# Small pneumatic two-jaw parallel gripper, with fingers

**Who needs it**
- A rental firm hires out small robot cells for loading machine tools.
- Units pass from hirer to hirer. They get bumped, and are refitted by people new to them.
- 3,000 a year.

**The job**
- Grip steel parts up to 0.7 kg by a flat spigot, 8 to 12 mm thick and 22 mm wide.
- The spigot must stop 5 to 6.5 mm behind the fingertips.
- 70 N of grip at each finger at 6 bar; 8 bar at most.
- 4 mm travel per jaw.
- Press parts home with 500 N along the fingers, static.

**Limits**
- 80 mm along the jaw travel and 50 mm deep with hose fittings, at any opening; 90 mm from adapter face to fingertips.
- A fixture clamp stands on the right: between 48 and 60 mm from the adapter face, stay within 28.5 mm of the centre line.
- 550 g with fingers and fittings.

**Must fit**
- Adapter: four M4 on 35 x 22 mm, with 6 mm centring sleeves standing 2.5 mm proud. Some cells bolt from the side, with two M3 at 35 mm.
- Air: 6 mm hose, or two M3 ports in the mounting face, 35 mm apart.
- Switches: 4 mm magnetic or 5 mm inductive.
- Hirers' own fingers: two M3, 12 mm apart, with 5 mm centring sleeves.

**Life and surroundings**
- Dry factory, IP40.
- 10 million strokes between overhauls.
- Free play at the fingertips 0.2 mm at most when new.
- The cell keeps the air on in an emergency stop.

**Cost and maker**
- Works cost about €260, fingers included.
- The maker builds workholding and automation equipment. It has machining, grinding, sheet-metal and assembly shops, and suppliers for castings, forgings, mouldings, heat treatment, coatings and standard parts.

## Design

## What the grip has to do

Oily steel on steel has a friction of about 0.1. Two fingers at 70 N hold 2 x 70 x 0.1 = 14 N, twice the 6.9 N weight of a 0.7 kg part. An upward acceleration of 10 m/s² uses up that factor, and a part held level also levers on the lips, so they need a carbide-grit coating, which isn't in the model yet. Its hold in both cases has to be tested, and it may mark the spigots.

The hard case for the jaws is tilting. The lips grip 55 mm above the middle of the guide, so each jaw sees 70 N x 55 mm = 3.85 Nm, and 5.1 Nm at 8 bar. Pressing adds 250 N per jaw, near its inner end.

## Turning air into jaw travel

| Choice | Option | At 6 bar and the brief's sizes | Verdict |
|---|---|---|---|
| Drive | Bell cranks | 130 N on a rounded end, 3 mm radius and 4 mm wide: about 630 MPa contact stress | Wears in hard use |
| | Wedge with sloping wings | About 13 MPa at its smallest overlap | Chosen |
| Slope | Self-locking, under 5.7° at friction 0.1 | 4 / tan 5.7° = 40 mm piston travel | Too long for 90 mm |
| | 39.8° from the piston axis | 4.8 mm piston travel | Chosen |
| Cylinder | Round, 22.6 mm | Same area, but a symmetrical body grows to 34.6 mm; with fittings 49.6 of 50 mm | No margin, heavier |
| | Oval, 24.6 x 18 mm | Body 30 mm deep | Chosen |
| Guide | One ledge a side | Needs 5.1 mm depth for equal area, and cuts into the mounting holes | Out |
| | Three ribs a side | 1.9 mm high | Chosen |

The oval has 401 mm². Closing pulls the rod, so 38.5 mm² is lost: 362 mm² x 0.6 MPa = 217 N. Without friction each jaw gets 217 x 4.8 / (2 x 4) = 130 N. The target needs 54% of that. I estimate 75 N per lip when greased; this must be tested.

The wings' outer faces push the jaws open. Their inner faces pull hooks in the jaws to close them. One wedge moves both jaws, so they stay centred.

## Guides that survive hirers

Each steel jaw is 28.3 mm long and stays inside the housing at both ends of travel. Six flanks, each with 1.7 mm of engagement, carry one direction of load: 289 mm². Tilting at 8 bar gives about 3.7 MPa at the jaw's end. Pressing with 500 N gives about 3.3 MPa.

The guide is cut straight into the housing. Separate hardened rails would add ground pieces, screws and a fitting step, which the €260 aim doesn't favour. The aluminium is therefore hard anodised, and the jaws are case-hardened and ground. Each jaw is ground to its own housing and stays with it. The flanks have 0.02 mm play before the coat; the crests stay clear.

A steel housing is out on mass. About 26 cm³ weighs 73 g in aluminium and 204 g in steel, which would lift the unit from 460 to about 590 g.

## Cylinder, rod and stops

The floor between cylinder and guide is 2 mm thick. As a clamped strip 18 mm wide at 8 bar it sees 0.8 x 18² / (2 x 2²) = 32 MPa.

A boss hangs from the cylinder roof into a recess in the piston. It gives the 6.96 mm rod two lands, 2.8 and 1.5 mm long, with the seal between them, without lengthening the body. The piston stops on this boss when open and on the base cover's rim when closed.

## Fingers for the spigot

The lips stand 6.2 mm apart closed and 14.2 mm open. A 12 mm spigot enters with 1.1 mm a side. Behind the lips, noses stop its end 5.7 mm from the tips. On each finger the nose is long over one half and short over the other, so the two fingers' noses pass each other when closed.

The right finger is stepped inward for the fixture clamp and reaches 25.6 mm from the centre line when open. A straight taper would reach nearly 33 mm there. The left finger keeps the taper. Part of the right finger's front face also lies 1 mm lower.

Steel makes the fingers the heaviest pieces, but the narrow lips meet steel parts all day.

## Pieces and how they are made

At 3,000 a year most pieces are small and precise enough to mill.

| Piece | Material | Process and what it asks |
|---|---|---|
| Housing | 7075-T6 | Milled from all six sides, guide broached, hard anodised, bores polished |
| Base cover | 7075-T6 | Milled; sealing side in one set-up |
| Piston | 6061-T6 | Milled, anodised |
| Wedge hook | 16MnCr5 | Turned, milled, case-hardened, ground; slots 2.6 mm wide for the wheel |
| Base jaws | 16MnCr5 | Milled, case-hardened, ground; ribs spaced for the wheel |
| Fingers | 42CrMo4 | Milled; lips then to be coated with carbide grit |
| Cover plate | Stainless 304 | Laser-cut, countersunk |
| Gasket | NBR | Cut from 1 mm sheet |
| Switching cams | 11SMnPb30 | Milled, drilled and tapped in a jig |
| Cam holders, sensor brackets | 6061-T6 | Milled |
| Slot stop | PA6-GF30 | Moulded, thread cut afterwards |
| Centring sleeves | Stainless 303 | Turned |
| Label | PET | Cut from foil |

Seals, magnets, screws, plugs and push-in fittings are bought.

## Air and switches

Both M5 hose ports are on one face. The left port opens the jaws: its air runs down a drilling, through the gasket's ear and along a groove in the cover to the piston's underside. The right port feeds the rod side through a slanted drilling. Drillings also join the ports to the two M3 ports in the mounting face, which are plugged until needed. A plugged M5 port can feed purge air to the wedge's room.

Two magnets in the piston work switches in two slots, which are entered past a notch in the cover. A small stop in the left slot marks a switch's place. For inductive switches, each jaw carries a steel cam, set along an M2 spindle. Until a switch is fitted, its bracket squeezes a rubber plug in the hole; the plug's end stands out below, to be pulled.

## Assembly and service

1. Grease the rod seal and fit it in the housing.
2. Fit cams, spindles and holders to the jaws, and enter the jaws from the ends.
3. With the jaws drawn clear, lower the wedge until its rod meets the seal. Push each jaw in to its wing's slope, then press the wedge home; it draws both jaws in.
4. Fit the piston from the base. Its M3 screw, at 1.2 Nm, gives about 1.8 kN against 0.29 kN of closing pull at 8 bar.
5. Fit gasket and cover, cover plate, plugs, brackets and fittings.
6. Fit sleeves and fingers. The finger screws are reached from the tips, so hirers change fingers with the gripper in place.

## Check against the brief

| Target | Verdict |
|---|---|
| 70 N per finger at 6 bar | To be tested; estimate 75 N |
| 0.7 kg part | To be tested; factor 2 at 70 N with the part hanging straight, less when it is held level |
| 4 mm per jaw | Met: 4.8 mm x tan 39.8° = 4.0 mm |
| Spigot 8 to 12 mm thick, 22 mm wide | Met: gap 6.2 to 14.2 mm, lips 25 mm wide |
| Spigot stop, 5 to 6.5 mm | Met: 5.7 mm |
| 500 N pressing | Guide pressure about 3.3 MPa; to be tested |
| 8 bar | To be tested for strength and leaks |
| 80 x 50 x 90 mm | Met without the check valve: 70.4 x 45 x 80 mm; depth to be checked with it. The mounting sleeves sink into the adapter |
| Fixture clearance, 28.5 mm | Met: 25.6 mm |
| 550 g | Met without the check valve: about 460 g; to be weighed with it |
| Adapter, hose, switch and finger interfaces | Met, with four conditions: air through the mounting face needs the check valve in the adapter, side screws go in before the hose fittings, magnetic switches go in before the gripper is bolted to its adapter, and an inductive switch longer than 18 mm needs a hole in the adapter |
| IP40 | To be tested with switches or plugs in the two inductive switch holes. Open, these 4.3 mm holes would let IP40's 1 mm wire into the guide; a 5.3 mm rubber plug fills each 5.1 mm seat |
| 10 million strokes | To be tested |
| Bumps, refitting by newcomers | Not shown: knocks on the fingertips and a finger change by newcomers have to be tried |
| 0.2 mm play | To be tested; estimate 0.1 mm |
| Emergency stop with the air on | Grip held only if the cell's valve also stays in its closing position; the rental firm has to be asked |
| €260 | Not costed; served by the guide cut into the housing and the rod running without a bush |

Holding the part when the air fails is missed: the grip is lost with the air, so a torn hose would drop the part. The closing port, or the adapter where air comes through the mounting face, needs a pilot-operated check valve with a hand vent. One has to be found that stands out at most 50 - 30 = 20 mm from the port face, hose fitting included, and adds at most 550 - 460 = 90 g; how long it holds has to be tested.

Trade-offs I accept:
- The guides have no wipers.
- The rod's lands are short.
- A worn jaw can't be swapped without grinding a new one to its housing.
- The slot stop's thread is in plastic and takes only 0.05 Nm.

Open points, both of which hold up release:
- Keeping hold of the part without supply air: the check valve isn't in the model that follows.
- Keeping hold of it when it is level or moving: the lips' coating has to be added to the model and tested.

design.py (build123d, millimetres) builds the pieces and their assembly, and ends with product, the parts list, where each made piece names the folder of its shop programs. Its other words: bodies: what moves as one, the first standing still; joins: how the copies of a body hold; joints: a tree, each at 0 in the pose drawn; stops: copies that meet at the end of a range; couples: gears, screws, belts and cables; order: each copy with the way it comes from, and how far; show: about six seconds of the product at work; stands: false if it is held, hung or bolted down; mounted: what a wall, door or bench holds; part_of: the larger machine; carries: the load of its use; yearly: how many are made in a year; spec: the ratings, loads, sizes and flows of such a product; aside: pushed off its place meanwhile; drives: what moves each axis; tools: tool points with their payload. Part 1 of 2:

FILE: design.py
"""Pneumatic two-jaw parallel gripper, size 50, with wedge-hook drive, multi-tooth guide and two steel fingers.

Gripper axes: X is the jaw travel, Y points out of the port face, Z runs from the mounting face to the fingertips.
"""
from collections import namedtuple
from math import atan, degrees, hypot, radians, sqrt, tan

from build123d import *


SIDES = (-1, 1)
PITCH = {1.6: 0.35, 2: 0.4, 3: 0.5, 4: 0.7, 5: 0.8}
DRILL_POINT = 140
Thread = namedtuple("Thread", "d depth drilled mouth")
Screw = namedtuple("Screw", "d length head_d head_h key")

# Travel
JAW_STROKE = 4
PISTON_STROKE = 4.8
SLOPE = JAW_STROKE / PISTON_STROKE
WEDGE_ANGLE = degrees(atan(SLOPE))
JAW_OPEN = 2.5
PISTON_LIFT = JAW_OPEN / SLOPE

# Housing
LENGTH, WIDTH, HEIGHT = 65, 30, 30
FRONT = WIDTH / 2
BLOCK_LENGTH, BLOCK_HEIGHT = 42, 13
RECESS_LENGTH, RECESS_DEPTH = 28.3, 5
END_BEVEL, END_BEVEL_ANGLE, END_BLEND = 4.2, 30, 1.5
FACE_BEVEL = 2
LEAD_IN, EDGE_BREAK = 0.3, 0.2

# Multi-tooth guide
FLOOR_Z = 18.5
JAW_WIDTH = 10
RIB_COUNT, RIB_PITCH, FIRST_RIB_Z = 3, 3.9, 19.8
RIB_HEIGHT, RIB_TIP, FLANK_ANGLE = 1.9, 0.6, 15
RIB_ZS = [FIRST_RIB_Z + k * RIB_PITCH for k in range(RIB_COUNT)]
# The flanks bear and centre the jaw. The hard coat grows 0.0125 into their play; each jaw is ground to fit its coated housing and stays with it.
FLANK_PLAY = 0.02
CREST_PLAY = 0.06  # the crests stay clear of the grooves' floors after the coat
CORE_RELIEF = 0.2  # the jaw's core and underside run clear
TRACK_X, TRACK_WIDTH, TRACK_DEPTH = 18, 3, 0.6

# Cylinder
BORE_LENGTH, BORE_WIDTH, BORE_R, ROOF_Z = 24.6, 18, 7, 16.5
BORE_LEAD_IN, SEAL_LEAD_ANGLE = 0.5, 30
ROD_BORE, BOSS_D = 7, 11.2
# The rod runs on two hard-coated lands, 2.8 and 1.5 long, one on each side of its seal.
ROD_SEAL_CORD, ROD_GROOVE_D, ROD_GROOVE_WIDTH, ROD_GROOVE_Z = 1.5, 9.5, 2, 14.4

# Mounting faces: 4 x M4 on 35 x 22 in the base, 2 x M3 at 35 through the side, seats for 6 mm centring sleeves
MOUNT_X, MOUNT_Y = 17.5, 11
MOUNT_HOLES = [(i * MOUNT_X, j * MOUNT_Y) for i in SIDES for j in SIDES]
MOUNT_THREAD = Thread(4, 10, HEIGHT, 4)
MOUNT_HEAD_D, MOUNT_HEAD_DEPTH = 6.5, 3.3
MOUNT_SLEEVE_D, MOUNT_SLEEVE_BORE, MOUNT_SLEEVE_LENGTH, MOUNT_SLEEVE_PROUD = 6, 4.1, 5.35, 2.5
MOUNT_SEAT_DEPTH = MOUNT_SLEEVE_LENGTH - MOUNT_SLEEVE_PROUD
MOUNT_SLEEVES = [(-MOUNT_X, MOUNT_Y), (MOUNT_X, -MOUNT_Y)]
SLEEVE_PLAY, SLEEVE_LEAD_IN, FOOT_LEAD_IN = 0.02, 0.6, 0.15
CROSS_Z, CROSS_D, CROSS_HEAD_D, CROSS_HEAD_DEPTH = 14.5, 3.3, 6, 13

# Air ports: M5 for A, B and purge air, M3 for the hose-free ports in the feet
PORT_X, PORT_Z = 12.2, 10
PORT_THREAD = Thread(5, 4.3, 6.3, 5.4)
PURGE_Z, PURGE_THREAD = 24.5, Thread(5, 6.5, 7.8, 5)
PASSAGE_D, PURGE_BORE = 1.5, 3.3
RISER = (-11, 8.8)  # from port A to the base cover
DIRECT_Y, DIRECT_THREAD = 3, Thread(3, 4.5, 9, 3.3)
SLANTED_PASSAGES = [  # drilled through the ports' mouths, to the rod side and to the hose-free ports
    ((PORT_X, FRONT, PORT_Z - 1.15), (PORT_X - 0.8, 3.2, ROOF_Z - 0.3)),
    *[((i * (PORT_X - 1.1), FRONT, PORT_Z + 0.4), (i * MOUNT_X, DIRECT_Y, DIRECT_THREAD.drilled - 1.2)) for i in SIDES],
]

# C-slots for 4 mm magnetic switches, and the stop in the left one
SLOT_X, SLOT_Y, SLOT_D, SLOT_MOUTH = 2.5, 12.8, 4.2, 3.3
SLOT_END_Z, SLOT_END_D, SLOT_END_DEPTH = 20, 4.3, 4.6
STOP_D, STOP_LENGTH, STOP_RIB, STOP_RIB_TOP, STOP_SINK_D, STOP_Z = 4, 5.6, 2.9, 1.9, 2.6, 16.1
STOP_Y = SLOT_Y + (sqrt(SLOT_D**2 - SLOT_MOUTH**2) - sqrt(STOP_D**2 - SLOT_MOUTH**2)) / 2

# Label
LABEL_X, LABEL_Z = -16.2, 23.7
LABEL_LENGTH, LABEL_WIDTH, LABEL_THICKNESS = 20, 5.1, 0.2
LABEL_GAP, LABEL_DEPTH = 0.3, 0.3

# Base cover and gasket
COVER_LENGTH, COVER_THICKNESS = 28.1, 4.7
COVER_SCREW_X, COVER_SCREW_Y = 7.6, 12.1
COVER_HOLES = [(i * COVER_SCREW_X, j * COVER_SCREW_Y) for i in SIDES for j in SIDES]
COVER_HOLE_D, COVER_POCKET_WIDTH, COVER_FLANGE = 3.2, 6.6, 2.2
COVER_THREAD = Thread(3, 4.6, 5.5, 3.2)
NOTCH_WIDTH, NOTCH_Y, NOTCH_R = 9.8, SLOT_Y - SLOT_D / 2, 2.2
PILOT_HEIGHT, PILOT_GAP, PILOT_WALL = 0.6, 0.1, 1.5
AIR_ROOM_DEPTH, AIR_GROOVE_DEPTH = 2.2, 1.7
# The gasket lies against the outer wall of a groove that is closed all round; it is squeezed 20% and spreads toward the pilot rim.
GASKET_THICKNESS, GASKET_INSIDE, GASKET_OUTSIDE, GASKET_EAR = 1, 0.25, 1.25, 4
GASKET_SEAT_DEPTH, GASKET_ROOM, EAR_ROOM = 0.8, 0.05, 0.3

# Piston
PISTON_HEIGHT, PISTON_GAP = 5.7, 0.1
PISTON_Z = RECESS_DEPTH + PILOT_HEIGHT
QUAD_RING, GLAND_DEPTH, GLAND_WIDTH, GLAND_Z = 1.78, 1.5, 2.2, 0.8
DISH_D, DISH_DEPTH, ROD_SEAT_DEPTH = 11.6, 4.2, 1.2
HUB_D, HUB_HEIGHT = 13, 2.4
BOSS_Z = PISTON_Z + PISTON_STROKE + PISTON_HEIGHT - DISH_DEPTH
# One NdFeB magnet behind each switch slot, like poles toward the jaws: 7 mT on the slots' axes, where a switch needs 3.
MAGNET_D, MAGNET_HEIGHT, MAGNET_POCKET_D, MAGNET_POCKET_DEPTH = 3, 2, 3.05, 2.1
MAGNETS = [(i * 4.4, 6.6) for i in SIDES]
PISTON_HOLE_D = 3.2
AIR_NOTCH, AIR_NOTCH_D, AIR_NOTCH_DEPTH = (11.8, 5.4), 5, 1.9

# Wedge hook; its slopes meet the head's underside at CORE_X, WING_IN_X and WING_OUT_X
WEDGE_Z, WEDGE_HEIGHT, WEDGE_WIDTH, WEB_WIDTH = 18.8, 5.6, 7.9, 3.5
CORE_X, WING_IN_X, WING_OUT_X, WING_TIP_X = 3.7, 7.1, 10.5, 10  # slots 2.6 wide, for the grinding wheel
HEEL_LEAD_IN, HEEL_ANGLE = 0.6, 30  # a ramp under each wing, which finds the jaw's hooks
ROD_D, ROD_LEAD_IN = ROD_BORE - 0.04, 0.5  # with room for the bore's hard coat
ROD_LENGTH = WEDGE_Z - (PISTON_Z + PISTON_HEIGHT - DISH_DEPTH - ROD_SEAT_DEPTH)
RELIEF_D, RELIEF_WIDTH = 6.5, 0.8
ROD_THREAD = Thread(3, 6.3, 7.8, 3.2)

# Base jaw; X as it stands when closed
JAW_Z, JAW_TOP = FLOOR_Z + CORE_RELIEF, 31
JAW_INNER_X, JAW_STEP_X, JAW_OUTER_X = 0.2, 10, LENGTH / 2 - JAW_STROKE
JAW_STEP_Z = 29.4
TEE_WIDTH, NECK_WIDTH, WING_PLAY, HOOK_GAP = WEDGE_WIDTH + 0.3, WEB_WIDTH + 0.3, 0.02, 0.25
HOOK_TIP_Z = WEDGE_Z + (WING_IN_X - WING_PLAY - JAW_INNER_X) / SLOPE
FINGER_HOLE_PITCH = 12  # finger face: 2 x M3 with seats for 5 mm centring sleeves
FINGER_HOLE_XS = [(JAW_STEP_X + JAW_OUTER_X + i * FINGER_HOLE_PITCH) / 2 for i in SIDES]
FINGER_SLEEVE_D, FINGER_SLEEVE_BORE, FINGER_SLEEVE_LENGTH, FINGER_SEAT_DEPTH = 5, 3.1, 4.35, 2.25
JAW_THREAD = Thread(3, 6.5, 7.3, 3)

# Switching cam under each jaw
CAM_SLOT_X, CAM_SLOT_WIDTH, CAM_SLOT_HEIGHT, CAM_SLOT_R = 18.3, 6.8, 4, 1.1
CAM_Z, CAM_SCREW_Y, CAM_GAP, CAM_SIDE_GAP = JAW_Z + CAM_SLOT_HEIGHT / 2, 1.5, 0.1, 0.15
CAM_LENGTH, CAM_R, TONGUE_WIDTH, TONGUE_HEIGHT = 2.4, 0.5, 2.4, 0.5
CAM_SETTINGS = (23.3, 19.9)  # the left cam covers its switch when closed, the right one when open
HOLDER_X, HOLDER_LENGTH, HEEL, KEY_HOLE_D = 24.7, 3.8, 0.8, 1.3
SPINDLE_SEAT_D, SPINDLE_SEAT_DEPTH = 2.3, 1
CLAMP_THREAD, CLAMP_HOLE_D, CLAMP_SINK = Thread(1.6, 2.6, 3.3, 1.6), 1.9, 0.05

# Brackets for 5 mm inductive switches, sunk in the overhangs
SENSOR_X, SENSOR_D, SENSOR_SEAT_D, SENSOR_PINCH = 23.7, 5, 5.1, 0.2
SENSOR_WINDOW_D, SENSOR_GAP = 4.3, 0.3  # the switch's rim stops on a shoulder, this far short of the cam's tongue
SENSOR_STOP_Z = JAW_Z + CAM_GAP - TONGUE_HEIGHT - SENSOR_GAP
SWITCH_PLUG_D, SWITCH_PLUG_LENGTH = 5.3, 10  # rubber, squeezed into the seat until a switch takes its place
BRACKET_X, BRACKET_WIDTH, BRACKET_HEIGHT, BRACKET_R, BRACKET_GAP = 25.5, 16, 4.2, 2.2, 0.1
BRACKET_LENGTH = LENGTH / 2 - BRACKET_X - BRACKET_GAP
BRACKET_Z, BRACKET_SCREW_Y = BLOCK_HEIGHT + BRACKET_HEIGHT / 2, 4.5
BRACKET_NOTCH, BRACKET_FLANGE = 4, 3.4  # the screws' heads lie in open notches: the bracket is too thin to wall a counterbore
BRACKET_THREAD = Thread(1.6, 3.2, 3.9, 1.6)

# Cover plate over the wedge
PLATE_LENGTH, PLATE_WIDTH, PLATE_THICKNESS, PLATE_R = 17.2, 24.6, 1, 2.5
PLATE_Z, PLATE_GAP = 29.6, 0.3
PLATE_HOLES = [(i * 5.5, j * 9.3) for i in SIDES for j in SIDES]
PLATE_HOLE_D, PLATE_THREAD = 3.2, Thread(2, 4.7, 5.5, 2.7)

# Fingers: X outward from the inner face, Z from the seat
FINGER_X = 4.1
FINGER_LENGTH, FINGER_ROOT, FINGER_TIP, FINGER_THICKNESS = 49, 27.1, 9.2, 20
SHOULDER_Z, TAPER_ANGLE, TIP_BLEND = 12.5, 28, 8
STEP_Z, STEP_X, STEP_R, WAIST_Z = 14.7, 17.5, 2, 31
NOSE_Z, NOSE_R, NOSE_LONG, NOSE_SHORT, NOSE_LAP_GAP = 37.2, 4.1, 5.2, 2.6, 0.5
PAD_X, PAD_THICKNESS = 2.4, 25
# Nose, notch and gripping lip
GRIP_PROFILE = [(-NOSE_LONG, 42.9), (-1, 43.3), (-0.1, 44.1), (-0.1, 44.8), (0.4, 45.3), (0.4, 46.1), (-1, 46.1), (-1, FINGER_LENGTH)]
NOSE_BLEND, LIP_BLEND = 0.5, 0.4
FACET_FROM, FACET_TO, FACET_DROP = 2.8, 12.4, 1
FINGER_SCREW_XS = [x - FINGER_X for x in FINGER_HOLE_XS]
FINGER_HOLE_D, FINGER_HEAD_D, FINGER_FLANGE = 3.4, 6, 10.3
RUN_OUT_WIDTH, RUN_OUT_LAND = 5, 0.7  # blunts the rim where a counterbore leaves the taper

# Push-in fitting, M5 to 6 mm hose
FITTING_STUD, FITTING_SEAL_GAP, FITTING_SEAL_D, FITTING_SEAL_THICKNESS = 3, 0.5, 7.8, 0.6
FITTING_FLATS, FITTING_CORNERS, FITTING_HEX_TOP, FITTING_D, FITTING_TOP = 10, 10.6, 6, 9.8, 12.6
HOSE_BORE, HOSE_STOP, FITTING_BORE = 6.2, 3.2, 2.6
RING_D, RING_HEIGHT, RING_TOP, RING_NECK_D, RING_NECK_Z = 10.1, 1.6, 15, 7.6, 9.5
RING_BARB_D, RING_BARB_Z = 8.4, 10.5
DIMPLE_D, DIMPLE_DEPTH, DIMPLE_R, DIMPLE_ANGLES = 0.8, 0.2, 4, (-15, 145)

# Screws
FINGER_SCREW = Screw(3, 16, 5.5, 3, 2.5)
COVER_SCREW = Screw(3, 6, 5.5, 2, 2)
BRACKET_SCREW = Screw(1.6, 6, 3, 1.6, 1.5)
PISTON_SCREW = Screw(3, 8, 6.72, 1.86, 2)
PLATE_SCREW = Screw(2, 5, 4.48, 1.24, 1.3)
CLAMP_SCREW = Screw(1.6, 12, 3, 0.7, 1.3)
SPINDLE = Screw(2, 10, 0, 0, 0.9)
STOP_SCREW = Screw(2, 4, 0, 0, 0.9)
DIRECT_PLUG = Screw(3, 3, 0, 0, 1.5)
PURGE_PLUG = Screw(5, 5, 0, 0, 2.8)
PLUG_SINK = 0.3
SPINDLE_END_X = CAM_SLOT_X - SPINDLE_SEAT_DEPTH + SPINDLE.length

HANG_HEIGHT = JAW_TOP + FINGER_LENGTH


# Outlines are lists of corners (x, y) or (x, y, radius).

def front_outline():
    """The housing seen on its port face."""
    half = [(RECESS_LENGTH / 2, RECESS_DEPTH), (RECESS_LENGTH / 2, 0), (BLOCK_LENGTH / 2, 0),
            (BLOCK_LENGTH / 2, BLOCK_HEIGHT), (LENGTH / 2, BLOCK_HEIGHT), (LENGTH / 2, HEIGHT)]
    return half + [(-x, z) for x, z in reversed(half)]


def plan_outline():
    """The housing seen on its jaw face."""
    x, y = LENGTH / 2 - END_BEVEL, FRONT - END_BEVEL * tan(radians(END_BEVEL_ANGLE))
    half = [(x, -FRONT, END_BLEND), (LENGTH / 2, -y, 0), (LENGTH / 2, y, 0), (x, FRONT, END_BLEND)]
    return half + [(-x, -y, r) for x, y, r in half]


def guide_outline(top, gap=0, play=0, crest_play=0):
    """The ribbed section (Y, Z) of a jaw; with gap and plays, that of its channel."""
    flank = tan(radians(FLANK_ANGLE))
    core, crest = JAW_WIDTH / 2 + gap, JAW_WIDTH / 2 + RIB_HEIGHT + crest_play
    tip = RIB_TIP / 2 + play - crest_play * flank
    root = tip + (crest - core) * flank
    ribs = [p for z in RIB_ZS for p in ((core, z - root), (crest, z - tip), (crest, z + tip), (core, z + root))]
    half = [(core, JAW_Z - gap), *ribs, (core, top)]
    return half + [(-y, z) for y, z in reversed(half)]


def slope_band(inner, outer, low, high, base=0):
    """The strip (X, Z) between two wedge slopes that pass inner and outer at the height base."""
    return [(x - (z - base) * SLOPE, z) for x, z in ((inner, low), (outer, low), (outer, high), (inner, high))]


def hook_groove():
    """The groove (X, Z) in the wedge's side that takes a jaw's hook."""
    core, _, *top = slope_band(CORE_X, WING_IN_X, 0, WEDGE_HEIGHT)
    rise = HEEL_LEAD_IN / (1 / tan(radians(HEEL_ANGLE)) - SLOPE)
    return [core, (WING_IN_X + HEEL_LEAD_IN, 0), (WING_IN_X - rise * SLOPE, rise), *top]


def grip_outline(nose):
    """A finger's gripping side from the tip to the root of a nose of that length."""
    (x0, z0), (x1, z1), *notch, lip, tip = GRIP_PROFILE
    corner = (-nose, z0 + (z1 - z0) * (-nose - x0) / (x1 - x0), NOSE_BLEND)
    return [tip, (*lip, LIP_BLEND), *reversed(notch), (x1, z1), corner, (-nose, NOSE_Z)]


def pad_outline(nose):
    return [(PAD_X, NOSE_Z), (PAD_X, FINGER_LENGTH), *grip_outline(nose)]


def finger_back(stepped):
    """A finger's outer edge from seat to tip."""
    taper = tan(radians(TAPER_ANGLE))
    edge = [(FINGER_ROOT, 0), (FINGER_ROOT, SHOULDER_Z)]
    if stepped:
        edge += [(FINGER_ROOT - (STEP_Z - SHOULDER_Z) * taper, STEP_Z), (STEP_X, STEP_Z, STEP_R), (STEP_X, WAIST_Z)]
    x, z = edge[-1]
    return edge + [(FINGER_TIP, z + (x - FINGER_TIP) / taper, TIP_BLEND), (FINGER_TIP, FINGER_LENGTH)]


def run_outs(stepped):
    """For each counterbore that leaves the taper: its X, and the Z of its run-out's round end."""
    tip_x, tip_z, _ = finger_back(stepped)[-2]
    reach = FINGER_HEAD_D / 2 + RUN_OUT_LAND - tip_x
    in_taper = FINGER_SCREW_XS[:1] if stepped else FINGER_SCREW_XS
    return [(x, tip_z - (x + reach) / tan(radians(TAPER_ANGLE)) + RUN_OUT_WIDTH / 2) for x in in_taper]


def holder_outline(side_gap=CAM_SIDE_GAP, gap=CAM_GAP):
    """The cam holder's section (Y, Z), with its heel on the clamp screw's side."""
    y, z = CAM_SLOT_WIDTH / 2 - side_gap, CAM_SLOT_HEIGHT / 2 - gap
    return [(-y, -z), (y + HEEL, -z), (y + HEEL, z, CAM_SLOT_R), (-y, z)]


def air_groove():
    """The ends of the base cover's groove, from the riser to the room under the piston."""
    x, y = BORE_R - BORE_LENGTH / 2, BORE_WIDTH / 2 - BORE_R
    share = (BORE_R - PILOT_WALL - PASSAGE_D / 2) / hypot(RISER[0] - x, RISER[1] - y)
    return RISER, (x + (RISER[0] - x) * share, y + (RISER[1] - y) * share)


def slot_mouth(x):
    """The section (X, Y) of a switch slot's mouth."""
    half = [(SLOT_MOUTH / 2, SLOT_Y), (SLOT_MOUTH / 2, FRONT - EDGE_BREAK), (SLOT_MOUTH / 2 + EDGE_BREAK, FRONT)]
    return [(x + i * u, y) for i in SIDES for u, y in half[::i]]


def cover_outline():
    """The base cover's outline, with chamfered corners and the notch for the switches."""
    x, notch = COVER_LENGTH / 2, NOTCH_WIDTH / 2
    half = [(x - LEAD_IN, -FRONT, 0), (x, LEAD_IN - FRONT, 0), (x, FRONT - LEAD_IN, 0), (x - LEAD_IN, FRONT, 0),
            (notch + LEAD_IN, FRONT, 0), (notch, FRONT - LEAD_IN, 0), (notch, NOTCH_Y, NOTCH_R)]
    return half + [(-x, y, r) for x, y, r in reversed(half)]


def outline(corners, plane=Plane.XY):
    with BuildSketch() as sketch:
        Polygon(*[c[:2] for c in corners], align=None)
        for x, y, radius in (c for c in corners if len(c) > 2 and c[2]):
            fillet(sketch.vertices().sort_by_distance((x, y, 0))[0], radius)
    return plane * sketch.sketch


def oval(grow, z=0):
    """The cylinder's section, grown all round."""
    with BuildSketch() as sketch:
        RectangleRounded(BORE_LENGTH + 2 * grow, BORE_WIDTH + 2 * grow, BORE_R + grow)
    return Plane.XY.offset(z) * sketch.sketch


def groove_sketch(width, z=0):
    start, end = map(Vector, air_groove())
    with BuildSketch() as sketch:
        SlotCenterPoint((start + end) / 2, start, width)
    return Plane.XY.offset(z) * sketch.sketch


def turned(corners):
    with BuildPart() as part:
        revolve(outline(corners, Plane.XZ), Axis.Z)
    return part.part


def point_length(d):
    return d / 2 / tan(radians(DRILL_POINT / 2))


def drilled(d, depth):
    return turned([(0, 0), (d / 2, 0), (d / 2, depth), (0, depth + point_length(d))])


def bored(d, depth, lead_in=0):
    mouth = [(d / 2 + lead_in, 0)] if lead_in else []
    return turned([(0, 0), *mouth, (d / 2, lead_in), (d / 2, depth), (0, depth)])


def tapped(thread):
    core, lead_in = thread.d - PITCH[thread.d], (thread.mouth - thread.d) / 2
    mouth = [(thread.mouth / 2, 0)] if lead_in else []
    return turned([(0, 0), *mouth, (thread.d / 2, lead_in), (thread.d / 2, thread.depth), (core / 2, thread.depth),
                   (core / 2, thread.drilled), (0, thread.drilled + point_length(core))])


def holes(hole, along, mouths):
    """Sinks a hole into the piece being built, at each mouth."""
    with Locations(*[Plane(mouth, z_dir=along).location for mouth in mouths]):
        add(hole, mode=Mode.SUBTRACT)


UP, DOWN, BACKWARD, FORWARD, INWARD, OUTWARD = (0, 0, 1), (0, 0, -1), (0, -1, 0), (0, 1, 0), (-1, 0, 0), (1, 0, 0)
PORT_FACE = Plane.XZ.offset(-FRONT)


def make_housing():
    with BuildPart() as housing:
        extrude(outline(front_outline(), Plane.XZ), FRONT, both=True)
        chamfer(housing.edges().filter_by(Axis.X).group_by(Axis.Z)[-1], FACE_BEVEL)
        base_edges = housing.edges().filter_by_position(Axis.Z, 0, BLOCK_HEIGHT)
        chamfer(base_edges.filter_by(Axis.Y, reverse=True), EDGE_BREAK)
        extrude(outline(plan_outline()), HEIGHT, dir=UP, mode=Mode.INTERSECT)

        # Guide with a lead-in at each mouth, cam tracks and seat of the cover plate
        extrude(outline(guide_outline(HEIGHT, CORE_RELIEF, FLANK_PLAY, CREST_PLAY), Plane.YZ), LENGTH / 2, both=True, mode=Mode.SUBTRACT)
        ends = housing.edges(Select.LAST).filter_by(Plane.YZ).filter_by_position(Axis.Y, -JAW_WIDTH / 2 - RIB_HEIGHT - 1, JAW_WIDTH / 2 + RIB_HEIGHT + 1)
        chamfer(ends.filter_by_position(Axis.Z, FLOOR_Z - 1, HEIGHT - 1), LEAD_IN)
        with BuildSketch(Plane.XY.offset(FLOOR_Z)):
            with Locations(*[(i * LENGTH / 2, 0) for i in SIDES]):
                SlotCenterToCenter(LENGTH - 2 * TRACK_X, TRACK_WIDTH)
        extrude(amount=-TRACK_DEPTH, mode=Mode.SUBTRACT)
        with BuildSketch(Plane.XY.offset(PLATE_Z)):
            RectangleRounded(PLATE_LENGTH + 2 * PLATE_GAP, PLATE_WIDTH + 2 * PLATE_GAP, PLATE_R + PLATE_GAP)
        extrude(amount=PLATE_THICKNESS, mode=Mode.SUBTRACT)
        holes(tapped(PLATE_THREAD), DOWN, [(x, y, PLATE_Z) for x, y in PLATE_HOLES])

        # Oval cylinder, with the boss that guides the rod and carries its seal
        extrude(oval(0, RECESS_DEPTH), ROOF_Z - RECESS_DEPTH, mode=Mode.SUBTRACT)
        mouth = oval(BORE_LEAD_IN * tan(radians(SEAL_LEAD_ANGLE)), RECESS_DEPTH)
        extrude(mouth, 2 * BORE_LEAD_IN, taper=SEAL_LEAD_ANGLE, mode=Mode.SUBTRACT)
        with BuildSketch(Plane.XY.offset(BOSS_Z)):
            Circle(BOSS_D / 2)
        extrude(amount=ROOF_Z - BOSS_Z)
        holes(bored(ROD_BORE, FLOOR_Z - BOSS_Z, LEAD_IN), DOWN, [(0, 0, FLOOR_Z)])
        with Locations((0, 0, ROD_GROOVE_Z)):
            Cylinder(ROD_GROOVE_D / 2, ROD_GROOVE_WIDTH, mode=Mode.SUBTRACT)
        holes(tapped(COVER_THREAD), UP, [(x, y, RECESS_DEPTH) for x, y in COVER_HOLES])

        # Mounting holes
        holes(tapped(MOUNT_THREAD), UP, [(x, y, 0) for x, y in MOUNT_HOLES])
        holes(bored(MOUNT_SLEEVE_D, MOUNT_SEAT_DEPTH, FOOT_LEAD_IN), UP, [(x, y, 0) for x, y in MOUNT_SLEEVES])
        holes(bored(MOUNT_HEAD_D, MOUNT_HEAD_DEPTH), DOWN, [(x, y, HEIGHT) for x, y in MOUNT_HOLES])
        cross_holes = [(i * MOUNT_X, FRONT, CROSS_Z) for i in SIDES]
        holes(bored(CROSS_D, WIDTH), BACKWARD, cross_holes)
        holes(bored(CROSS_HEAD_D, CROSS_HEAD_DEPTH, LEAD_IN), BACKWARD, cross_holes)
        holes(bored(MOUNT_SLEEVE_D, MOUNT_SEAT_DEPTH, LEAD_IN), FORWARD, [(x, -y, z) for x, y, z in cross_holes])

        # Air
        holes(tapped(PORT_THREAD), BACKWARD, [(i * PORT_X, FRONT, PORT_Z) for i in SIDES])
        holes(tapped(DIRECT_THREAD), UP, [(i * MOUNT_X, DIRECT_Y, 0) for i in SIDES])
        holes(drilled(PASSAGE_D, PORT_Z - RECESS_DEPTH), UP, [(*RISER, RECESS_DEPTH)])
        for start, end in SLANTED_PASSAGES:
            way = Vector(end) - Vector(start)
            holes(drilled(PASSAGE_D, way.length), way, [start])
        holes(tapped(PURGE_THREAD), BACKWARD, [(0, FRONT, PURGE_Z)])
        holes(drilled(PURGE_BORE, FRONT - JAW_WIDTH / 2), BACKWARD, [(0, FRONT, PURGE_Z)])

        # Switch slots and label pocket
        holes(bored(SLOT_D, SLOT_END_Z - RECESS_DEPTH), UP, [(i * SLOT_X, SLOT_Y, RECESS_DEPTH) for i in SIDES])
        for i in SIDES:
            extrude(outline(slot_mouth(i * SLOT_X)), SLOT_END_Z, dir=UP, mode=Mode.SUBTRACT)
        holes(bored(SLOT_END_D, SLOT_END_DEPTH, EDGE_BREAK), BACKWARD, [(i * SLOT_X, FRONT, SLOT_END_Z) for i in SIDES])
        with BuildSketch(PORT_FACE):
            with Locations((LABEL_X, LABEL_Z)):
                SlotOverall(LABEL_LENGTH + 2 * LABEL_GAP, LABEL_WIDTH + 2 * LABEL_GAP)
        extrude(amount=LABEL_DEPTH, mode=Mode.SUBTRACT)
        chamfer(housing.edges(Select.LAST).group_by(Axis.Y)[-1], EDGE_BREAK)

        # Seats of the inductive switches and their brackets
        with BuildSketch(Plane.XY.offset(BLOCK_HEIGHT)):
            with Locations(*[(i * LENGTH / 2, 0) for i in SIDES]):
                RectangleRounded(LENGTH - 2 * BRACKET_X, BRACKET_WIDTH + 2 * BRACKET_GAP, BRACKET_R)
        extrude(amount=BRACKET_HEIGHT, mode=Mode.SUBTRACT)
        sensors = [(i * SENSOR_X, 0, BLOCK_HEIGHT) for i in SIDES]
        holes(bored(SENSOR_SEAT_D, SENSOR_STOP_Z - BLOCK_HEIGHT), UP, sensors)
        holes(bored(SENSOR_WINDOW_D, FLOOR_Z - BLOCK_HEIGHT), UP, sensors)
        for i in SIDES:
            holes(tapped(BRACKET_THREAD), (-i, 0, 0), [(i * BRACKET_X, j * BRACKET_SCREW_Y, BRACKET_Z) for j in SIDES])
    return housing.part


def make_base_jaw():
    with BuildPart() as jaw:
        extrude(outline(guide_outline(JAW_TOP), Plane.YZ.offset(JAW_INNER_X)), JAW_OUTER_X - JAW_INNER_X, dir=OUTWARD)
        chamfer(jaw.edges().filter_by(Plane.YZ), LEAD_IN)
        with Locations((0, 0, JAW_TOP)):
            Box(2 * JAW_STEP_X, JAW_WIDTH, 2 * (JAW_TOP - JAW_STEP_Z), mode=Mode.SUBTRACT)

        # Slanted T-slot: the wing's way, the neck between the hooks, and room for the wedge's core
        for inner, outer, width in ((WING_IN_X - WING_PLAY, WING_OUT_X + WING_PLAY, TEE_WIDTH),
                                    (CORE_X, WING_IN_X, NECK_WIDTH), (-CORE_X, CORE_X + HOOK_GAP, TEE_WIDTH)):
            band = outline(slope_band(inner, outer, FLOOR_Z, JAW_TOP, WEDGE_Z), Plane.XZ)
            extrude(band, width / 2, both=True, mode=Mode.SUBTRACT)
        with BuildSketch(Plane.YZ.offset(JAW_INNER_X)):  # lead-in on the slot's walls and the hooks' tips
            with Locations((0, JAW_TOP)):
                Rectangle(TEE_WIDTH + 2 * LEAD_IN, 2 * (JAW_TOP - HOOK_TIP_Z + LEAD_IN))
        extrude(amount=LEAD_IN, taper=45, mode=Mode.SUBTRACT)

        finger_holes = [(x, 0, JAW_TOP) for x in FINGER_HOLE_XS]
        holes(tapped(JAW_THREAD), DOWN, finger_holes)
        holes(bored(FINGER_SLEEVE_D, FINGER_SEAT_DEPTH, LEAD_IN), DOWN, finger_holes)

        # Slot for the switching cam, with a shoulder for the holder's heel
        with BuildSketch(Plane.XY.offset(JAW_Z)):
            with Locations((JAW_OUTER_X, 0)):
                RectangleRounded(2 * (JAW_OUTER_X - CAM_SLOT_X), CAM_SLOT_WIDTH, CAM_SLOT_R)
        extrude(amount=CAM_SLOT_HEIGHT, mode=Mode.SUBTRACT)
        heel = outline(holder_outline(0, 0), Plane((HOLDER_X, 0, CAM_Z), x_dir=FORWARD, z_dir=OUTWARD))
        extrude(heel, JAW_OUTER_X - HOLDER_X, dir=OUTWARD, mode=Mode.SUBTRACT)
        holes(tapped(CLAMP_THREAD), INWARD, [(CAM_SLOT_X, CAM_SCREW_Y, CAM_Z)])
        holes(bored(CLAMP_THREAD.d, CAM_SLOT_R), OUTWARD, [(CAM_SLOT_X, CAM_SCREW_Y, CAM_Z)])
        holes(bored(SPINDLE_SEAT_D, SPINDLE.length), OUTWARD, [(CAM_SLOT_X - SPINDLE_SEAT_DEPTH, -CAM_SCREW_Y, CAM_Z)])
    return jaw.part


def roof_outline():
    """The wedge's head (X, Z)."""
    half = [(WING_TIP_X, 0), (WING_TIP_X, (WING_OUT_X - WING_TIP_X) / SLOPE), (WING_OUT_X - WEDGE_HEIGHT * SLOPE, WEDGE_HEIGHT)]
    return half + [(-x, z) for x, z in reversed(half)]


def make_wedge_hook():
    end_r = ROD_D / 2 - ROD_LEAD_IN * tan(radians(SEAL_LEAD_ANGLE))
    with BuildPart() as wedge:
        extrude(outline(roof_outline(), Plane.XZ), WEDGE_WIDTH / 2, both=True)
        chamfer(wedge.edges().filter_by(Plane.XZ).filter_by_position(Axis.Z, 0.1, WEDGE_HEIGHT), LEAD_IN)
        for i in SIDES:
            groove = [(i * x, z) for x, z in hook_groove()]
            for j in SIDES:
                extrude(outline(groove, Plane.XZ.offset(j * WEB_WIDTH / 2)), WEDGE_WIDTH, dir=(0, -j, 0), mode=Mode.SUBTRACT)
        add(turned([(0, 0), (RELIEF_D / 2, 0), (RELIEF_D / 2, -RELIEF_WIDTH), (ROD_D / 2, -RELIEF_WIDTH),
                    (ROD_D / 2, ROD_LEAD_IN - ROD_LENGTH), (end_r, -ROD_LENGTH), (0, -ROD_LENGTH)]))
        holes(tapped(ROD_THREAD), UP, [(0, 0, -ROD_LENGTH)])
    return wedge.part


def make_piston():
    with BuildPart() as piston:
        extrude(oval(-PISTON_GAP), PISTON_HEIGHT)
        chamfer(piston.edges().group_by(Axis.Z)[-1], LEAD_IN)
        extrude(oval(0, GLAND_Z) - oval(-GLAND_DEPTH, GLAND_Z), GLAND_WIDTH, dir=UP, mode=Mode.SUBTRACT)
        with BuildSketch():
            Circle(HUB_D / 2)
        extrude(amount=-HUB_HEIGHT)
        holes(bored(DISH_D, DISH_DEPTH), DOWN, [(0, 0, PISTON_HEIGHT)])
        holes(bored(AIR_NOTCH_D, AIR_NOTCH_DEPTH), DOWN, [(*AIR_NOTCH, PISTON_HEIGHT)])  # keeps port B's passage clear at full lift
        holes(bored(ROD_BORE, DISH_DEPTH + ROD_SEAT_DEPTH), DOWN, [(0, 0, PISTON_HEIGHT)])
        holes(bored(MAGNET_POCKET_D, MAGNET_POCKET_DEPTH), DOWN, [(x, y, PISTON_HEIGHT) for x, y in MAGNETS])
        holes(bored(PISTON_HOLE_D, PISTON_HEIGHT, (PISTON_SCREW.head_d - PISTON_HOLE_D) / 2), UP, [(0, 0, -HUB_HEIGHT)])
    return piston.part


def make_base_cover():
    """Z = 0 is the face that bears on the housing."""
    with BuildPart() as cover:
        extrude(outline(cover_outline()), COVER_THICKNESS, dir=DOWN)

        # Pockets for the screw heads
        with BuildSketch(Plane.XY.offset(-COVER_FLANGE)):
            with GridLocations(2 * COVER_SCREW_X, WIDTH, 2, 2):
                SlotCenterToCenter(2 * (FRONT - COVER_SCREW_Y), COVER_POCKET_WIDTH, rotation=90)
            with Locations((0, FRONT)):
                Rectangle(2 * COVER_SCREW_X, 2 * (FRONT - NOTCH_Y))
        extrude(amount=-COVER_THICKNESS, mode=Mode.SUBTRACT)
        chamfer(cover.edges().group_by(Axis.Z)[0], EDGE_BREAK)
        holes(bored(COVER_HOLE_D, COVER_FLANGE), DOWN, [(x, y, 0) for x, y in COVER_HOLES])

        # Gasket groove, pilot rim that stops the piston, and the air's way under it
        extrude(oval(GASKET_OUTSIDE + GASKET_ROOM), -GASKET_SEAT_DEPTH, mode=Mode.SUBTRACT)
        extrude(groove_sketch(GASKET_EAR + 2 * EAR_ROOM), -GASKET_SEAT_DEPTH, mode=Mode.SUBTRACT)
        extrude(oval(-PILOT_GAP, -GASKET_SEAT_DEPTH), GASKET_SEAT_DEPTH + PILOT_HEIGHT)
        extrude(oval(-PILOT_WALL, PILOT_HEIGHT), -PILOT_HEIGHT - AIR_ROOM_DEPTH, mode=Mode.SUBTRACT)
        extrude(groove_sketch(PASSAGE_D, PILOT_HEIGHT), -PILOT_HEIGHT - AIR_GROOVE_DEPTH, mode=Mode.SUBTRACT)
    return cover.part


def make_gasket():
    with BuildPart() as gasket:
        extrude(oval(GASKET_OUTSIDE), GASKET_THICKNESS)
        extrude(groove_sketch(GASKET_EAR), GASKET_THICKNESS)
        extrude(oval(GASKET_INSIDE), GASKET_THICKNESS, mode=Mode.SUBTRACT)
        holes(bored(PASSAGE_D, GASKET_THICKNESS), UP, [(*RISER, 0)])
    return gasket.part


def make_cover_plate():
    with BuildPart() as plate:
        with BuildSketch():
            RectangleRounded(PLATE_LENGTH, PLATE_WIDTH, PLATE_R)
        extrude(amount=PLATE_THICKNESS)
        sunk = bored(PLATE_HOLE_D, PLATE_THICKNESS, (PLATE_SCREW.head_d - PLATE_HOLE_D) / 2)
        holes(sunk, DOWN, [(x, y, PLATE_THICKNESS) for x, y in PLATE_HOLES])
    return plate.part


def make_switching_cam():
    height = CAM_SLOT_HEIGHT - 2 * CAM_GAP
    with BuildPart() as cam:
        with BuildSketch():
            RectangleRounded(CAM_LENGTH, CAM_SLOT_WIDTH - 2 * CAM_SIDE_GAP, CAM_R)
        extrude(amount=height / 2, both=True)
        with Locations((0, 0, -height / 2)):
            Box(CAM_LENGTH, TONGUE_WIDTH, 2 * TONGUE_HEIGHT)
        holes(bored(SPINDLE.d, CAM_LENGTH), INWARD, [(CAM_LENGTH / 2, -CAM_SCREW_Y, 0)])
        holes(bored(CLAMP_HOLE_D, CAM_LENGTH), INWARD, [(CAM_LENGTH / 2, CAM_SCREW_Y, 0)])
    return cam.part


def make_cam_holder():
    """A strap clamp: it rocks on its heel until the screw has drawn its toe onto the spindle's end."""
    with BuildPart() as holder:
        extrude(outline(holder_outline(), Plane.YZ), HOLDER_LENGTH, dir=OUTWARD)
        holes(bored(SPINDLE_SEAT_D, SPINDLE_END_X - HOLDER_X), OUTWARD, [(0, -CAM_SCREW_Y, 0)])
        holes(bored(KEY_HOLE_D, HOLDER_LENGTH), OUTWARD, [(0, -CAM_SCREW_Y, 0)])
        sunk = bored(CLAMP_HOLE_D, HOLDER_LENGTH, (CLAMP_SCREW.head_d - CLAMP_HOLE_D) / 2 + CLAMP_SINK)
        holes(sunk, INWARD, [(HOLDER_LENGTH, CAM_SCREW_Y, 0)])
    return holder.part


def bracket_outline():
    y = BRACKET_WIDTH / 2
    return [(BRACKET_LENGTH, -y), (BRACKET_LENGTH, y), (0, y, BRACKET_R), (0, -y, BRACKET_R)]


def make_sensor_bracket():
    with BuildPart() as bracket:
        extrude(outline(bracket_outline()), (BRACKET_HEIGHT - BRACKET_GAP) / 2, both=True)
        with Locations((SENSOR_X - SENSOR_PINCH - BRACKET_X, 0, 0)):
            Cylinder(SENSOR_D / 2, BRACKET_HEIGHT, mode=Mode.SUBTRACT)
        mouths = [(BRACKET_LENGTH, j * BRACKET_SCREW_Y, 0) for j in SIDES]
        holes(bored(CLAMP_HOLE_D, BRACKET_LENGTH), INWARD, mouths)
        with Locations(*mouths):
            Box(2 * (BRACKET_LENGTH - BRACKET_FLANGE), BRACKET_NOTCH, BRACKET_HEIGHT, mode=Mode.SUBTRACT)
    return bracket.part


def make_slot_stop(hole_d=STOP_SCREW.d):
    """It lies along Y, with its rib toward +Z."""
    with BuildPart() as stop:
        with BuildSketch(Plane.XZ):
            Circle(STOP_D / 2)
            Rectangle(STOP_RIB, STOP_D, align=(Align.CENTER, Align.MIN))
            split(bisect_by=Plane.ZX.offset(STOP_RIB_TOP), keep=Keep.BOTTOM)
        extrude(amount=STOP_LENGTH / 2, both=True)
        holes(bored(hole_d, STOP_D, (STOP_SINK_D - hole_d) / 2), DOWN, [(0, 0, STOP_RIB_TOP)])
    return stop.part


def make_label():
    with BuildPart() as label:
        with BuildSketch():
            SlotOverall(LABEL_LENGTH, LABEL_WIDTH)
        extrude(amount=LABEL_THICKNESS)
    return label.part


def sleeve(d, bore, length):
    r = d / 2
    end_r = r - SLEEVE_LEAD_IN * tan(radians(SEAL_LEAD_ANGLE))
    return turned([(bore / 2, 0), (end_r, 0), (r, SLEEVE_LEAD_IN), (r, length - SLEEVE_LEAD_IN), (end_r, length), (bore / 2, length)])


def make_mounting_sleeve():
    return sleeve(MOUNT_SLEEVE_D - SLEEVE_PLAY, MOUNT_SLEEVE_BORE, MOUNT_SLEEVE_LENGTH)


def make_finger_sleeve():
    return sleeve(FINGER_SLEEVE_D - SLEEVE_PLAY, FINGER_SLEEVE_BORE, FINGER_SLEEVE_LENGTH)


def finger(stepped):
    profile = [*finger_back(stepped), (PAD_X, FINGER_LENGTH), (PAD_X, GRIP_PROFILE[0][1]), (-NOSE_LONG, NOSE_Z), (0, NOSE_Z, NOSE_R), (0, 0)]
    face = FINGER_THICKNESS / 2
    with BuildPart() as part:
        extrude(outline(profile, Plane.XZ), face, both=True)
        extrude(outline(pad_outline(NOSE_LONG), Plane.XZ), PAD_THICKNESS / 2, both=True)
        with Locations((-NOSE_SHORT, NOSE_LAP_GAP, 0)):  # half of the nose gives way to the other finger's
            Box(NOSE_LONG, PAD_THICKNESS, FINGER_LENGTH, align=(Align.MAX, Align.MAX, Align.MIN), mode=Mode.SUBTRACT)
        corner_x, corner_z, _ = grip_outline(NOSE_SHORT)[-2]
        fillet(part.edges().filter_by(Axis.Y).sort_by_distance((corner_x, -face, corner_z))[0], NOSE_BLEND)
        pads = part.faces().filter_by(Axis.Y).sort_by(Axis.Y)
        chamfer(pads[0].edges() + pads[-1].edges(), EDGE_BREAK)
        if stepped:
            facet = [(FACET_FROM, face), (FACET_TO, face - FACET_DROP), (FINGER_ROOT, face - FACET_DROP), (FINGER_ROOT, face)]
            extrude(outline(facet), FINGER_LENGTH, dir=UP, mode=Mode.SUBTRACT)
        holes(bored(FINGER_SLEEVE_D, FINGER_SEAT_DEPTH, LEAD_IN), UP, [(x, 0, 0) for x in FINGER_SCREW_XS])
        holes(bored(FINGER_HOLE_D, FINGER_FLANGE), UP, [(x, 0, 0) for x in FINGER_SCREW_XS])
        holes(bored(FINGER_HEAD_D, FINGER_LENGTH), UP, [(x, 0, FINGER_FLANGE) for x in FINGER_SCREW_XS])
        for x, z in run_outs(stepped):
            with BuildSketch(Plane.YZ.offset(x)):
                SlotCenterPoint((0, z + RUN_OUT_WIDTH / 2), (0, z), RUN_OUT_WIDTH)
            extrude(amount=FINGER_HEAD_D, mode=Mode.SUBTRACT)
    return part.part


def make_left_finger():
    return finger(stepped=False)


def make_right_finger():
    return finger(stepped=True)


# Bought parts

def make_quad_ring():
    lobe = QUAD_RING / 4.4
    spread, path = QUAD_RING - 2 * lobe, oval(-GLAND_DEPTH / 2).wire()
    with BuildPart() as ring:
        with BuildSketch(Plane(path @ 0, x_dir=UP, z_dir=path % 0)):
            Rectangle(spread + lobe, spread + lobe)
            with GridLocations(spread, spread, 2, 2):
                Circle(lobe)
        sweep(path=path)
    return ring.part


def make_rod_seal():
    with BuildPart() as ring:
        Torus((ROD_BORE + ROD_SEAL_CORD) / 2, ROD_SEAL_CORD / 2)
    return ring.part


def make_magnet():
    return bored(MAGNET_D, MAGNET_HEIGHT)


def make_switch_plug():
    return bored(SWITCH_PLUG_D, SWITCH_PLUG_LENGTH)


def ring_barb():
    return [(HOSE_BORE / 2, RING_NECK_Z), (RING_BARB_D / 2, RING_NECK_Z), (RING_BARB_D / 2, RING_BARB_Z), (RING_NECK_D / 2, RING_BARB_Z)]


def make_fitting_body():
    """Z = 0 is the port's face."""
    stud, corner, edge = PORT_THREAD.d / 2, FITTING_CORNERS / 2, (FITTING_CORNERS - FITTING_D) / 2
    with BuildPart() as body:
        add(turned([(FITTING_BORE / 2, -FITTING_STUD), (stud - edge, -FITTING_STUD), (stud, edge - FITTING_STUD),
                    (stud, FITTING_SEAL_GAP), (corner - edge, FITTING_SEAL_GAP), (corner, FITTING_SEAL_GAP + edge),
                    (corner, FITTING_HEX_TOP - edge), (FITTING_D / 2, FITTING_HEX_TOP), (FITTING_D / 2, FITTING_TOP, edge),
                    (RING_NECK_D / 2, FITTING_TOP), *reversed(ring_barb()),
                    (HOSE_BORE / 2, HOSE_STOP), (FITTING_BORE / 2, HOSE_STOP - 2 * edge)]))
        with BuildSketch():
            RegularPolygon(FITTING_FLATS / 2, 6, major_radius=False, rotation=30)
        extrude(amount=FITTING_TOP, both=True, mode=Mode.INTERSECT)
    return body.part


def make_release_ring():
    bore, under = HOSE_BORE / 2, RING_TOP - RING_HEIGHT
    with BuildPart() as ring:
        add(turned([*ring_barb(), (RING_NECK_D / 2, under), (RING_D / 2, under),
                    (RING_D / 2, RING_TOP, 2 * LEAD_IN), (bore + LEAD_IN, RING_TOP), (bore, RING_TOP - LEAD_IN)]))
        holes(bored(DIMPLE_D, DIMPLE_DEPTH), DOWN, [(DIMPLE_R, 0, RING_TOP)])
    return ring.part


def make_fitting_seal():
    with BuildPart() as seal:
        with BuildSketch():
            Circle(FITTING_SEAL_D / 2)
            Circle(PORT_THREAD.d / 2, mode=Mode.SUBTRACT)
        extrude(amount=FITTING_SEAL_THICKNESS)
    return seal.part


def screw_point(size):
    edge = 0.12 * size.d
    return [(size.d / 2, edge - size.length), (size.d / 2 - edge, -size.length), (0, -size.length)]


def socket_screw(size, head):
    top = head[0][1]
    with BuildPart() as screw:
        add(turned([(0, top), *head, *screw_point(size)]))
        with BuildSketch(Plane.XY.offset(top)):
            RegularPolygon(size.key / 2, 6, major_radius=False)
        extrude(amount=-0.6 * size.key, mode=Mode.SUBTRACT)
    return screw.part


def make_cap_screw(size):
    return socket_screw(size, [(size.head_d / 2, size.head_h, size.d / 6), (size.head_d / 2, 0), (size.d / 2, 0)])


def make_countersunk_screw(size):
    return socket_screw(size, [(size.head_d / 2, 0), (size.d / 2, -size.head_h)])


def make_set_screw(size):
    return socket_screw(size, [(size.d / 2, 0)])

def make_purge_plug():
    r, edge = PURGE_PLUG.d / 2, 0.6 * PITCH[PURGE_PLUG.d]
    with BuildPart() as plug:
        add(turned([(0, 0), (r - edge, 0), (r, -edge), *screw_point(PURGE_PLUG)]))
        with BuildSketch():  # hexalobular socket T10
            Circle(PURGE_PLUG.key / 2)
            with PolarLocations(0.55 * PURGE_PLUG.key, 6):
                Circle(0.19 * PURGE_PLUG.key, mode=Mode.SUBTRACT)
        extrude(amount=-PURGE_PLUG.length / 3, mode=Mode.SUBTRACT)
        holes(drilled(0.7 * PURGE_PLUG.key, PURGE_PLUG.length / 3), DOWN, [(0, 0, 0)])
    return plug.part


STOP_SCREW_Y = SLOT_Y - sqrt((SLOT_D / 2) ** 2 - screw_point(STOP_SCREW)[1][0] ** 2) + STOP_SCREW.length

# The gripper hangs from its mounting face, fingers down, ports toward -y.
BASE = Pos(0, 0, HANG_HEIGHT) * Rot(180, 0, 0)
DRIVE = BASE * Pos(0, 0, PISTON_LIFT)
LEFT, RIGHT = JAWS = [BASE * Rot(0, 0, turn) * Pos(JAW_OPEN, 0, 0) for turn in (180, 0)]
ENDS = [BASE * Rot(0, 0, turn) for turn in (180, 0)]
TO_FRONT, TO_END, TO_BASE = Rot(-90, 0, 0), Rot(0, 90, 0), Rot(180, 0, 0)

if __name__ == "__main__":
    jaw, cam, holder, bracket = make_base_jaw(), make_switching_cam(), make_cam_holder(), make_sensor_bracket()
    mounting_sleeve, finger_sleeve, magnet = make_mounting_sleeve(), make_finger_sleeve(), make_magnet()
    switch_plug = make_switch_plug()
    fitting, release_ring, fitting_seal = make_fitting_body(), make_release_ring(), make_fitting_seal()
    finger_screw, cover_screw, bracket_screw = map(make_cap_screw, (FINGER_SCREW, COVER_SCREW, BRACKET_SCREW))
    piston_screw, plate_screw, clamp_screw = map(make_countersunk_screw, (PISTON_SCREW, PLATE_SCREW, CLAMP_SCREW))
    spindle, stop_screw, direct_plug = map(make_set_screw, (SPINDLE, STOP_SCREW, DIRECT_PLUG))
    ports = [BASE * Pos(i * PORT_X, FRONT, PORT_Z) * TO_FRONT for i in SIDES]
    finger_holes = [side * Pos(x, 0, JAW_TOP) for side in JAWS for x in FINGER_HOLE_XS]
    bracket_holes = [end * Pos(BRACKET_X + BRACKET_FLANGE, j * BRACKET_SCREW_Y, BRACKET_Z) for end in ENDS for j in SIDES]

    assembly = Compound(children=[
        BASE * make_housing(),  # Housing-1
        BASE * Pos(0, 0, ROD_GROOVE_Z) * make_rod_seal(),  # Rod seal-1
        DRIVE * Pos(0, 0, WEDGE_Z) * make_wedge_hook(),  # Wedge hook-1
        DRIVE * Pos(0, 0, PISTON_Z) * make_piston(),  # Piston-1
        DRIVE * Pos(0, 0, PISTON_Z + GLAND_Z + GLAND_WIDTH / 2) * make_quad_ring(),  # Piston seal-1
        *[DRIVE * Pos(x, y, PISTON_Z + PISTON_HEIGHT - MAGNET_POCKET_DEPTH) * magnet for x, y in MAGNETS],  # Magnet
        DRIVE * Pos(0, 0, PISTON_Z - HUB_HEIGHT) * TO_BASE * piston_screw,  # Piston screw-1
        BASE * Pos(0, 0, RECESS_DEPTH - GASKET_SEAT_DEPTH) * make_gasket(),  # Gasket-1
        BASE * Pos(0, 0, RECESS_DEPTH) * make_base_cover(),  # Base cover-1
        *[BASE * Pos(x, y, RECESS_DEPTH - COVER_FLANGE) * TO_BASE * cover_screw for x, y in COVER_HOLES],  # Cover screw
        BASE * Pos(0, 0, PLATE_Z) * make_cover_plate(),  # Cover plate-1
        *[BASE * Pos(x, y, PLATE_Z + PLATE_THICKNESS) * plate_screw for x, y in PLATE_HOLES],  # Plate screw
        *[side * jaw for side in JAWS],  # Base jaw
        *[side * Pos(x, 0, CAM_Z) * cam for side, x in zip(JAWS, CAM_SETTINGS)],  # Switching cam
        *[side * Pos(SPINDLE_END_X, -CAM_SCREW_Y, CAM_Z) * TO_END * spindle for side in JAWS],  # Cam spindle
        *[side * Pos(HOLDER_X, 0, CAM_Z) * holder for side in JAWS],  # Cam holder
        *[side * Pos(HOLDER_X + HOLDER_LENGTH - CLAMP_SINK, CAM_SCREW_Y, CAM_Z) * TO_END * clamp_screw for side in JAWS],  # Holder screw
        *[hole * Pos(0, 0, -FINGER_SEAT_DEPTH) * finger_sleeve for hole in finger_holes],  # Finger sleeve
        LEFT * Pos(FINGER_X, 0, JAW_TOP) * make_left_finger(),  # Left finger-1
        RIGHT * Pos(FINGER_X, 0, JAW_TOP) * make_right_finger(),  # Right finger-1
        *[hole * Pos(0, 0, FINGER_FLANGE) * finger_screw for hole in finger_holes],  # Finger screw
        *[end * Pos(SENSOR_X, 0, SENSOR_STOP_Z - SWITCH_PLUG_LENGTH) * switch_plug for end in ENDS],  # Switch plug
        *[end * Pos(BRACKET_X, 0, BRACKET_Z) * bracket for end in ENDS],  # Sensor bracket
        *[hole * TO_END * bracket_screw for hole in bracket_holes],  # Bracket screw
        BASE * Pos(-SLOT_X, STOP_Y, STOP_Z) * TO_FRONT * make_slot_stop(),  # Slot stop-1
        BASE * Pos(-SLOT_X, STOP_SCREW_Y, STOP_Z) * TO_FRONT * stop_screw,  # Stop screw-1
        BASE * Pos(0, FRONT - PLUG_SINK, PURGE_Z) * TO_FRONT * make_purge_plug(),  # Purge plug-1
        *[BASE * Pos(i * MOUNT_X, DIRECT_Y, PLUG_SINK) * TO_BASE * direct_plug for i in SIDES],  # Direct port plug
        *[port * fitting for port in ports],  # Fitting body
        *[port * Rot(0, 0, turn) * release_ring for port, turn in zip(ports, DIMPLE_ANGLES)],  # Release ring
        *[port * fitting_seal for port in ports],  # Fitting seal
        BASE * Pos(LABEL_X, FRONT - LABEL_DEPTH, LABEL_Z) * TO_FRONT * make_label(),  # Label-1
        *[BASE * Pos(x, y, -MOUNT_SLEEVE_PROUD) * mounting_sleeve for x, y in MOUNT_SLEEVES],  # Mounting sleeve
    ])


def hung(x, y, z):
    """A point of the gripper in the product's frame."""
    return [x, -y, HANG_HEIGHT - z]


def copies(name, count):
    return [f"{name}-{k + 1}" for k in range(count)]


def put(names, way, travel):
    return {"put": names, "from": way, "travel": travel}


def male_thread(d, start, end):
    return [{"male": True, "d": d, "pitch": PITCH[d], "from": [0, 0, start], "to": [0, 0, end]}]


def jaw_group(k):
    return [f"{name}-{k}" for name in ("Base jaw", "Switching cam", "Cam spindle", "Cam holder", "Holder screw")]


def jaw_body(k, finger_name):
    return [*jaw_group(k), finger_name, *[f"{name}-{n}" for name in ("Finger sleeve", "Finger screw") for n in (2 * k - 1, 2 * k)]]


def jaw_steps(k, end):
    return [
        {"group": f"cam {k}", "steps": [{"put": [f"Switching cam-{k}"]}, put([f"Cam spindle-{k}"], end, 15)]},
        {"group": f"jaw {k}", "steps": [{"put": [f"Base jaw-{k}"]}, put([f"@cam {k}"], end, 20),
                                        put([f"Cam holder-{k}"], end, 10), put([f"Holder screw-{k}"], end, 20)]},
        put([f"@jaw {k}"], end, 40),
    ]


BASE_SIDE, JAW_SIDE, PORT_SIDE, LEFT_END, RIGHT_END = [0, 0, 1], [0, 0, -1], [0, -1, 0], [-1, 0, 0], [1, 0, 0]
NOMINAL_BAR, HIGHEST_BAR, STROKE_SECONDS = 6, 8, 0.02
JAW_FORCE, AXIAL_LOAD, PAYLOAD_KG = 70, 500, 0.7
PULL_AREA = oval(0).area - Circle(ROD_BORE / 2).area
PULL = PULL_AREA * NOMINAL_BAR / 10
GRIP_X, GRIP_Z = FINGER_X + JAW_OPEN + GRIP_PROFILE[-1][0], JAW_TOP + FINGER_LENGTH - 1.5
CLOSED, OPEN = -PISTON_LIFT, PISTON_STROKE - PISTON_LIFT
FITTING = "push-in fitting KQ2H06-M5, for 6 mm hose, 10 bar"

product = {
    "name": "Pneumatic parallel gripper PGN-plus 50-1 with fingers",
    "yearly": 3000,
    "pieces": {
        "Housing": {"folder": "housing", "material": "aluminium 7075-T6", "finish": "#b39c74 anodised aluminium"},
        "Base cover": {"folder": "base_cover", "material": "aluminium 7075-T6", "finish": "#b39c74 anodised aluminium"},
        "Piston": {"folder": "piston", "material": "aluminium 6061-T6", "finish": "#c4c0a0 anodised aluminium"},
        "Wedge hook": {"folder": "wedge_hook", "material": "case-hardening steel 16MnCr5", "finish": "steel"},
        "Base jaw": {"folder": "base_jaw", "material": "case-hardening steel 16MnCr5", "finish": "blackened steel"},
        "Left finger": {"folder": "left_finger", "material": "alloy steel 42CrMo4", "finish": "steel"},
        "Right finger": {"folder": "right_finger", "material": "alloy steel 42CrMo4", "finish": "blackened steel"},
        "Cover plate": {"folder": "cover_plate", "material": "stainless steel 304", "finish": "stainless steel"},
        "Gasket": {"folder": "gasket", "material": "rubber NBR", "finish": "#8a4a22 rubber"},  # NBR 70, precision sheet
        "Switching cam": {"folder": "switching_cam", "material": "free-cutting steel 11SMnPb30", "finish": "blackened steel"},
        "Cam holder": {"folder": "cam_holder", "material": "aluminium 6061-T6", "finish": "aluminium"},
        "Sensor bracket": {"folder": "sensor_bracket", "material": "aluminium 6061-T6", "finish": "aluminium"},
        "Slot stop": {"folder": "slot_stop", "material": "PA6-GF30", "finish": "black plastic"},
        "Mounting sleeve": {"folder": "mounting_sleeve", "material": "stainless steel 303", "finish": "stainless steel"},
        "Finger sleeve": {"folder": "finger_sleeve", "material": "stainless steel 303", "finish": "stainless steel"},
        "Label": {"folder": "label", "material": "PET", "finish": "#2f5fd8 plastic"},
        "Piston seal": {"bought": "quad ring 18.77 x 1.78 NBR 70", "material": "rubber NBR", "finish": "black rubber", "grams": 0.2},
        "Rod seal": {"bought": "ORING 7x1.5", "material": "rubber NBR"},
        "Switch plug": {"bought": "rubber cord 5.3 mm NBR 70, cut to 10 mm", "material": "rubber NBR", "finish": "black rubber", "grams": 0.3},
        "Magnet": {"bought": "MAGNET 3x2"},
        "Piston screw": {"bought": "ISO10642 M3x8"},  # class 10.9
        "Plate screw": {"bought": "ISO10642 M2x5", "finish": "stainless steel"},
        "Finger screw": {"bought": "ISO4762 M3x16"},
        "Bracket screw": {"bought": "ISO4762 M1.6x6"},
        "Cam spindle": {"bought": "ISO4026 M2x10"},
        "Stop screw": {"bought": "ISO4026 M2x4", "finish": "blackened steel"},
        "Direct port plug": {"bought": "ISO4026 M3x3"},
        "Cover screw": {"bought": "low-head socket screw DIN 7984 M3x6", "material": "steel", "finish": "stainless steel",
                        "grams": 0.6, "threads": male_thread(COVER_SCREW.d, 0, -COVER_SCREW.length)},
        "Holder screw": {"bought": "countersunk screw DIN 965 M1.6x12, T5", "material": "steel", "finish": "stainless steel",
                         "grams": 0.2, "threads": male_thread(CLAMP_SCREW.d, -CLAMP_SCREW.head_h, -CLAMP_SCREW.length)},
        "Purge plug": {"bought": "set screw M5x5 with hexalobular socket", "material": "steel", "finish": "stainless steel",
                       "grams": 0.5, "threads": male_thread(PURGE_PLUG.d, 0, -PURGE_PLUG.length)},
        "Fitting body": {"bought": FITTING, "material": "brass", "finish": "nickel", "grams": 3.1,
                         "threads": male_thread(PORT_THREAD.d, 0, -FITTING_STUD)},
        "Release ring": {"bought": FITTING, "material": "acetal (POM)", "finish": "#c2c1ba plastic", "grams": 0.2},
        "Fitting seal": {"bought": FITTING, "material": "rubber NBR", "finish": "black rubber", "grams": 0.1},
    },
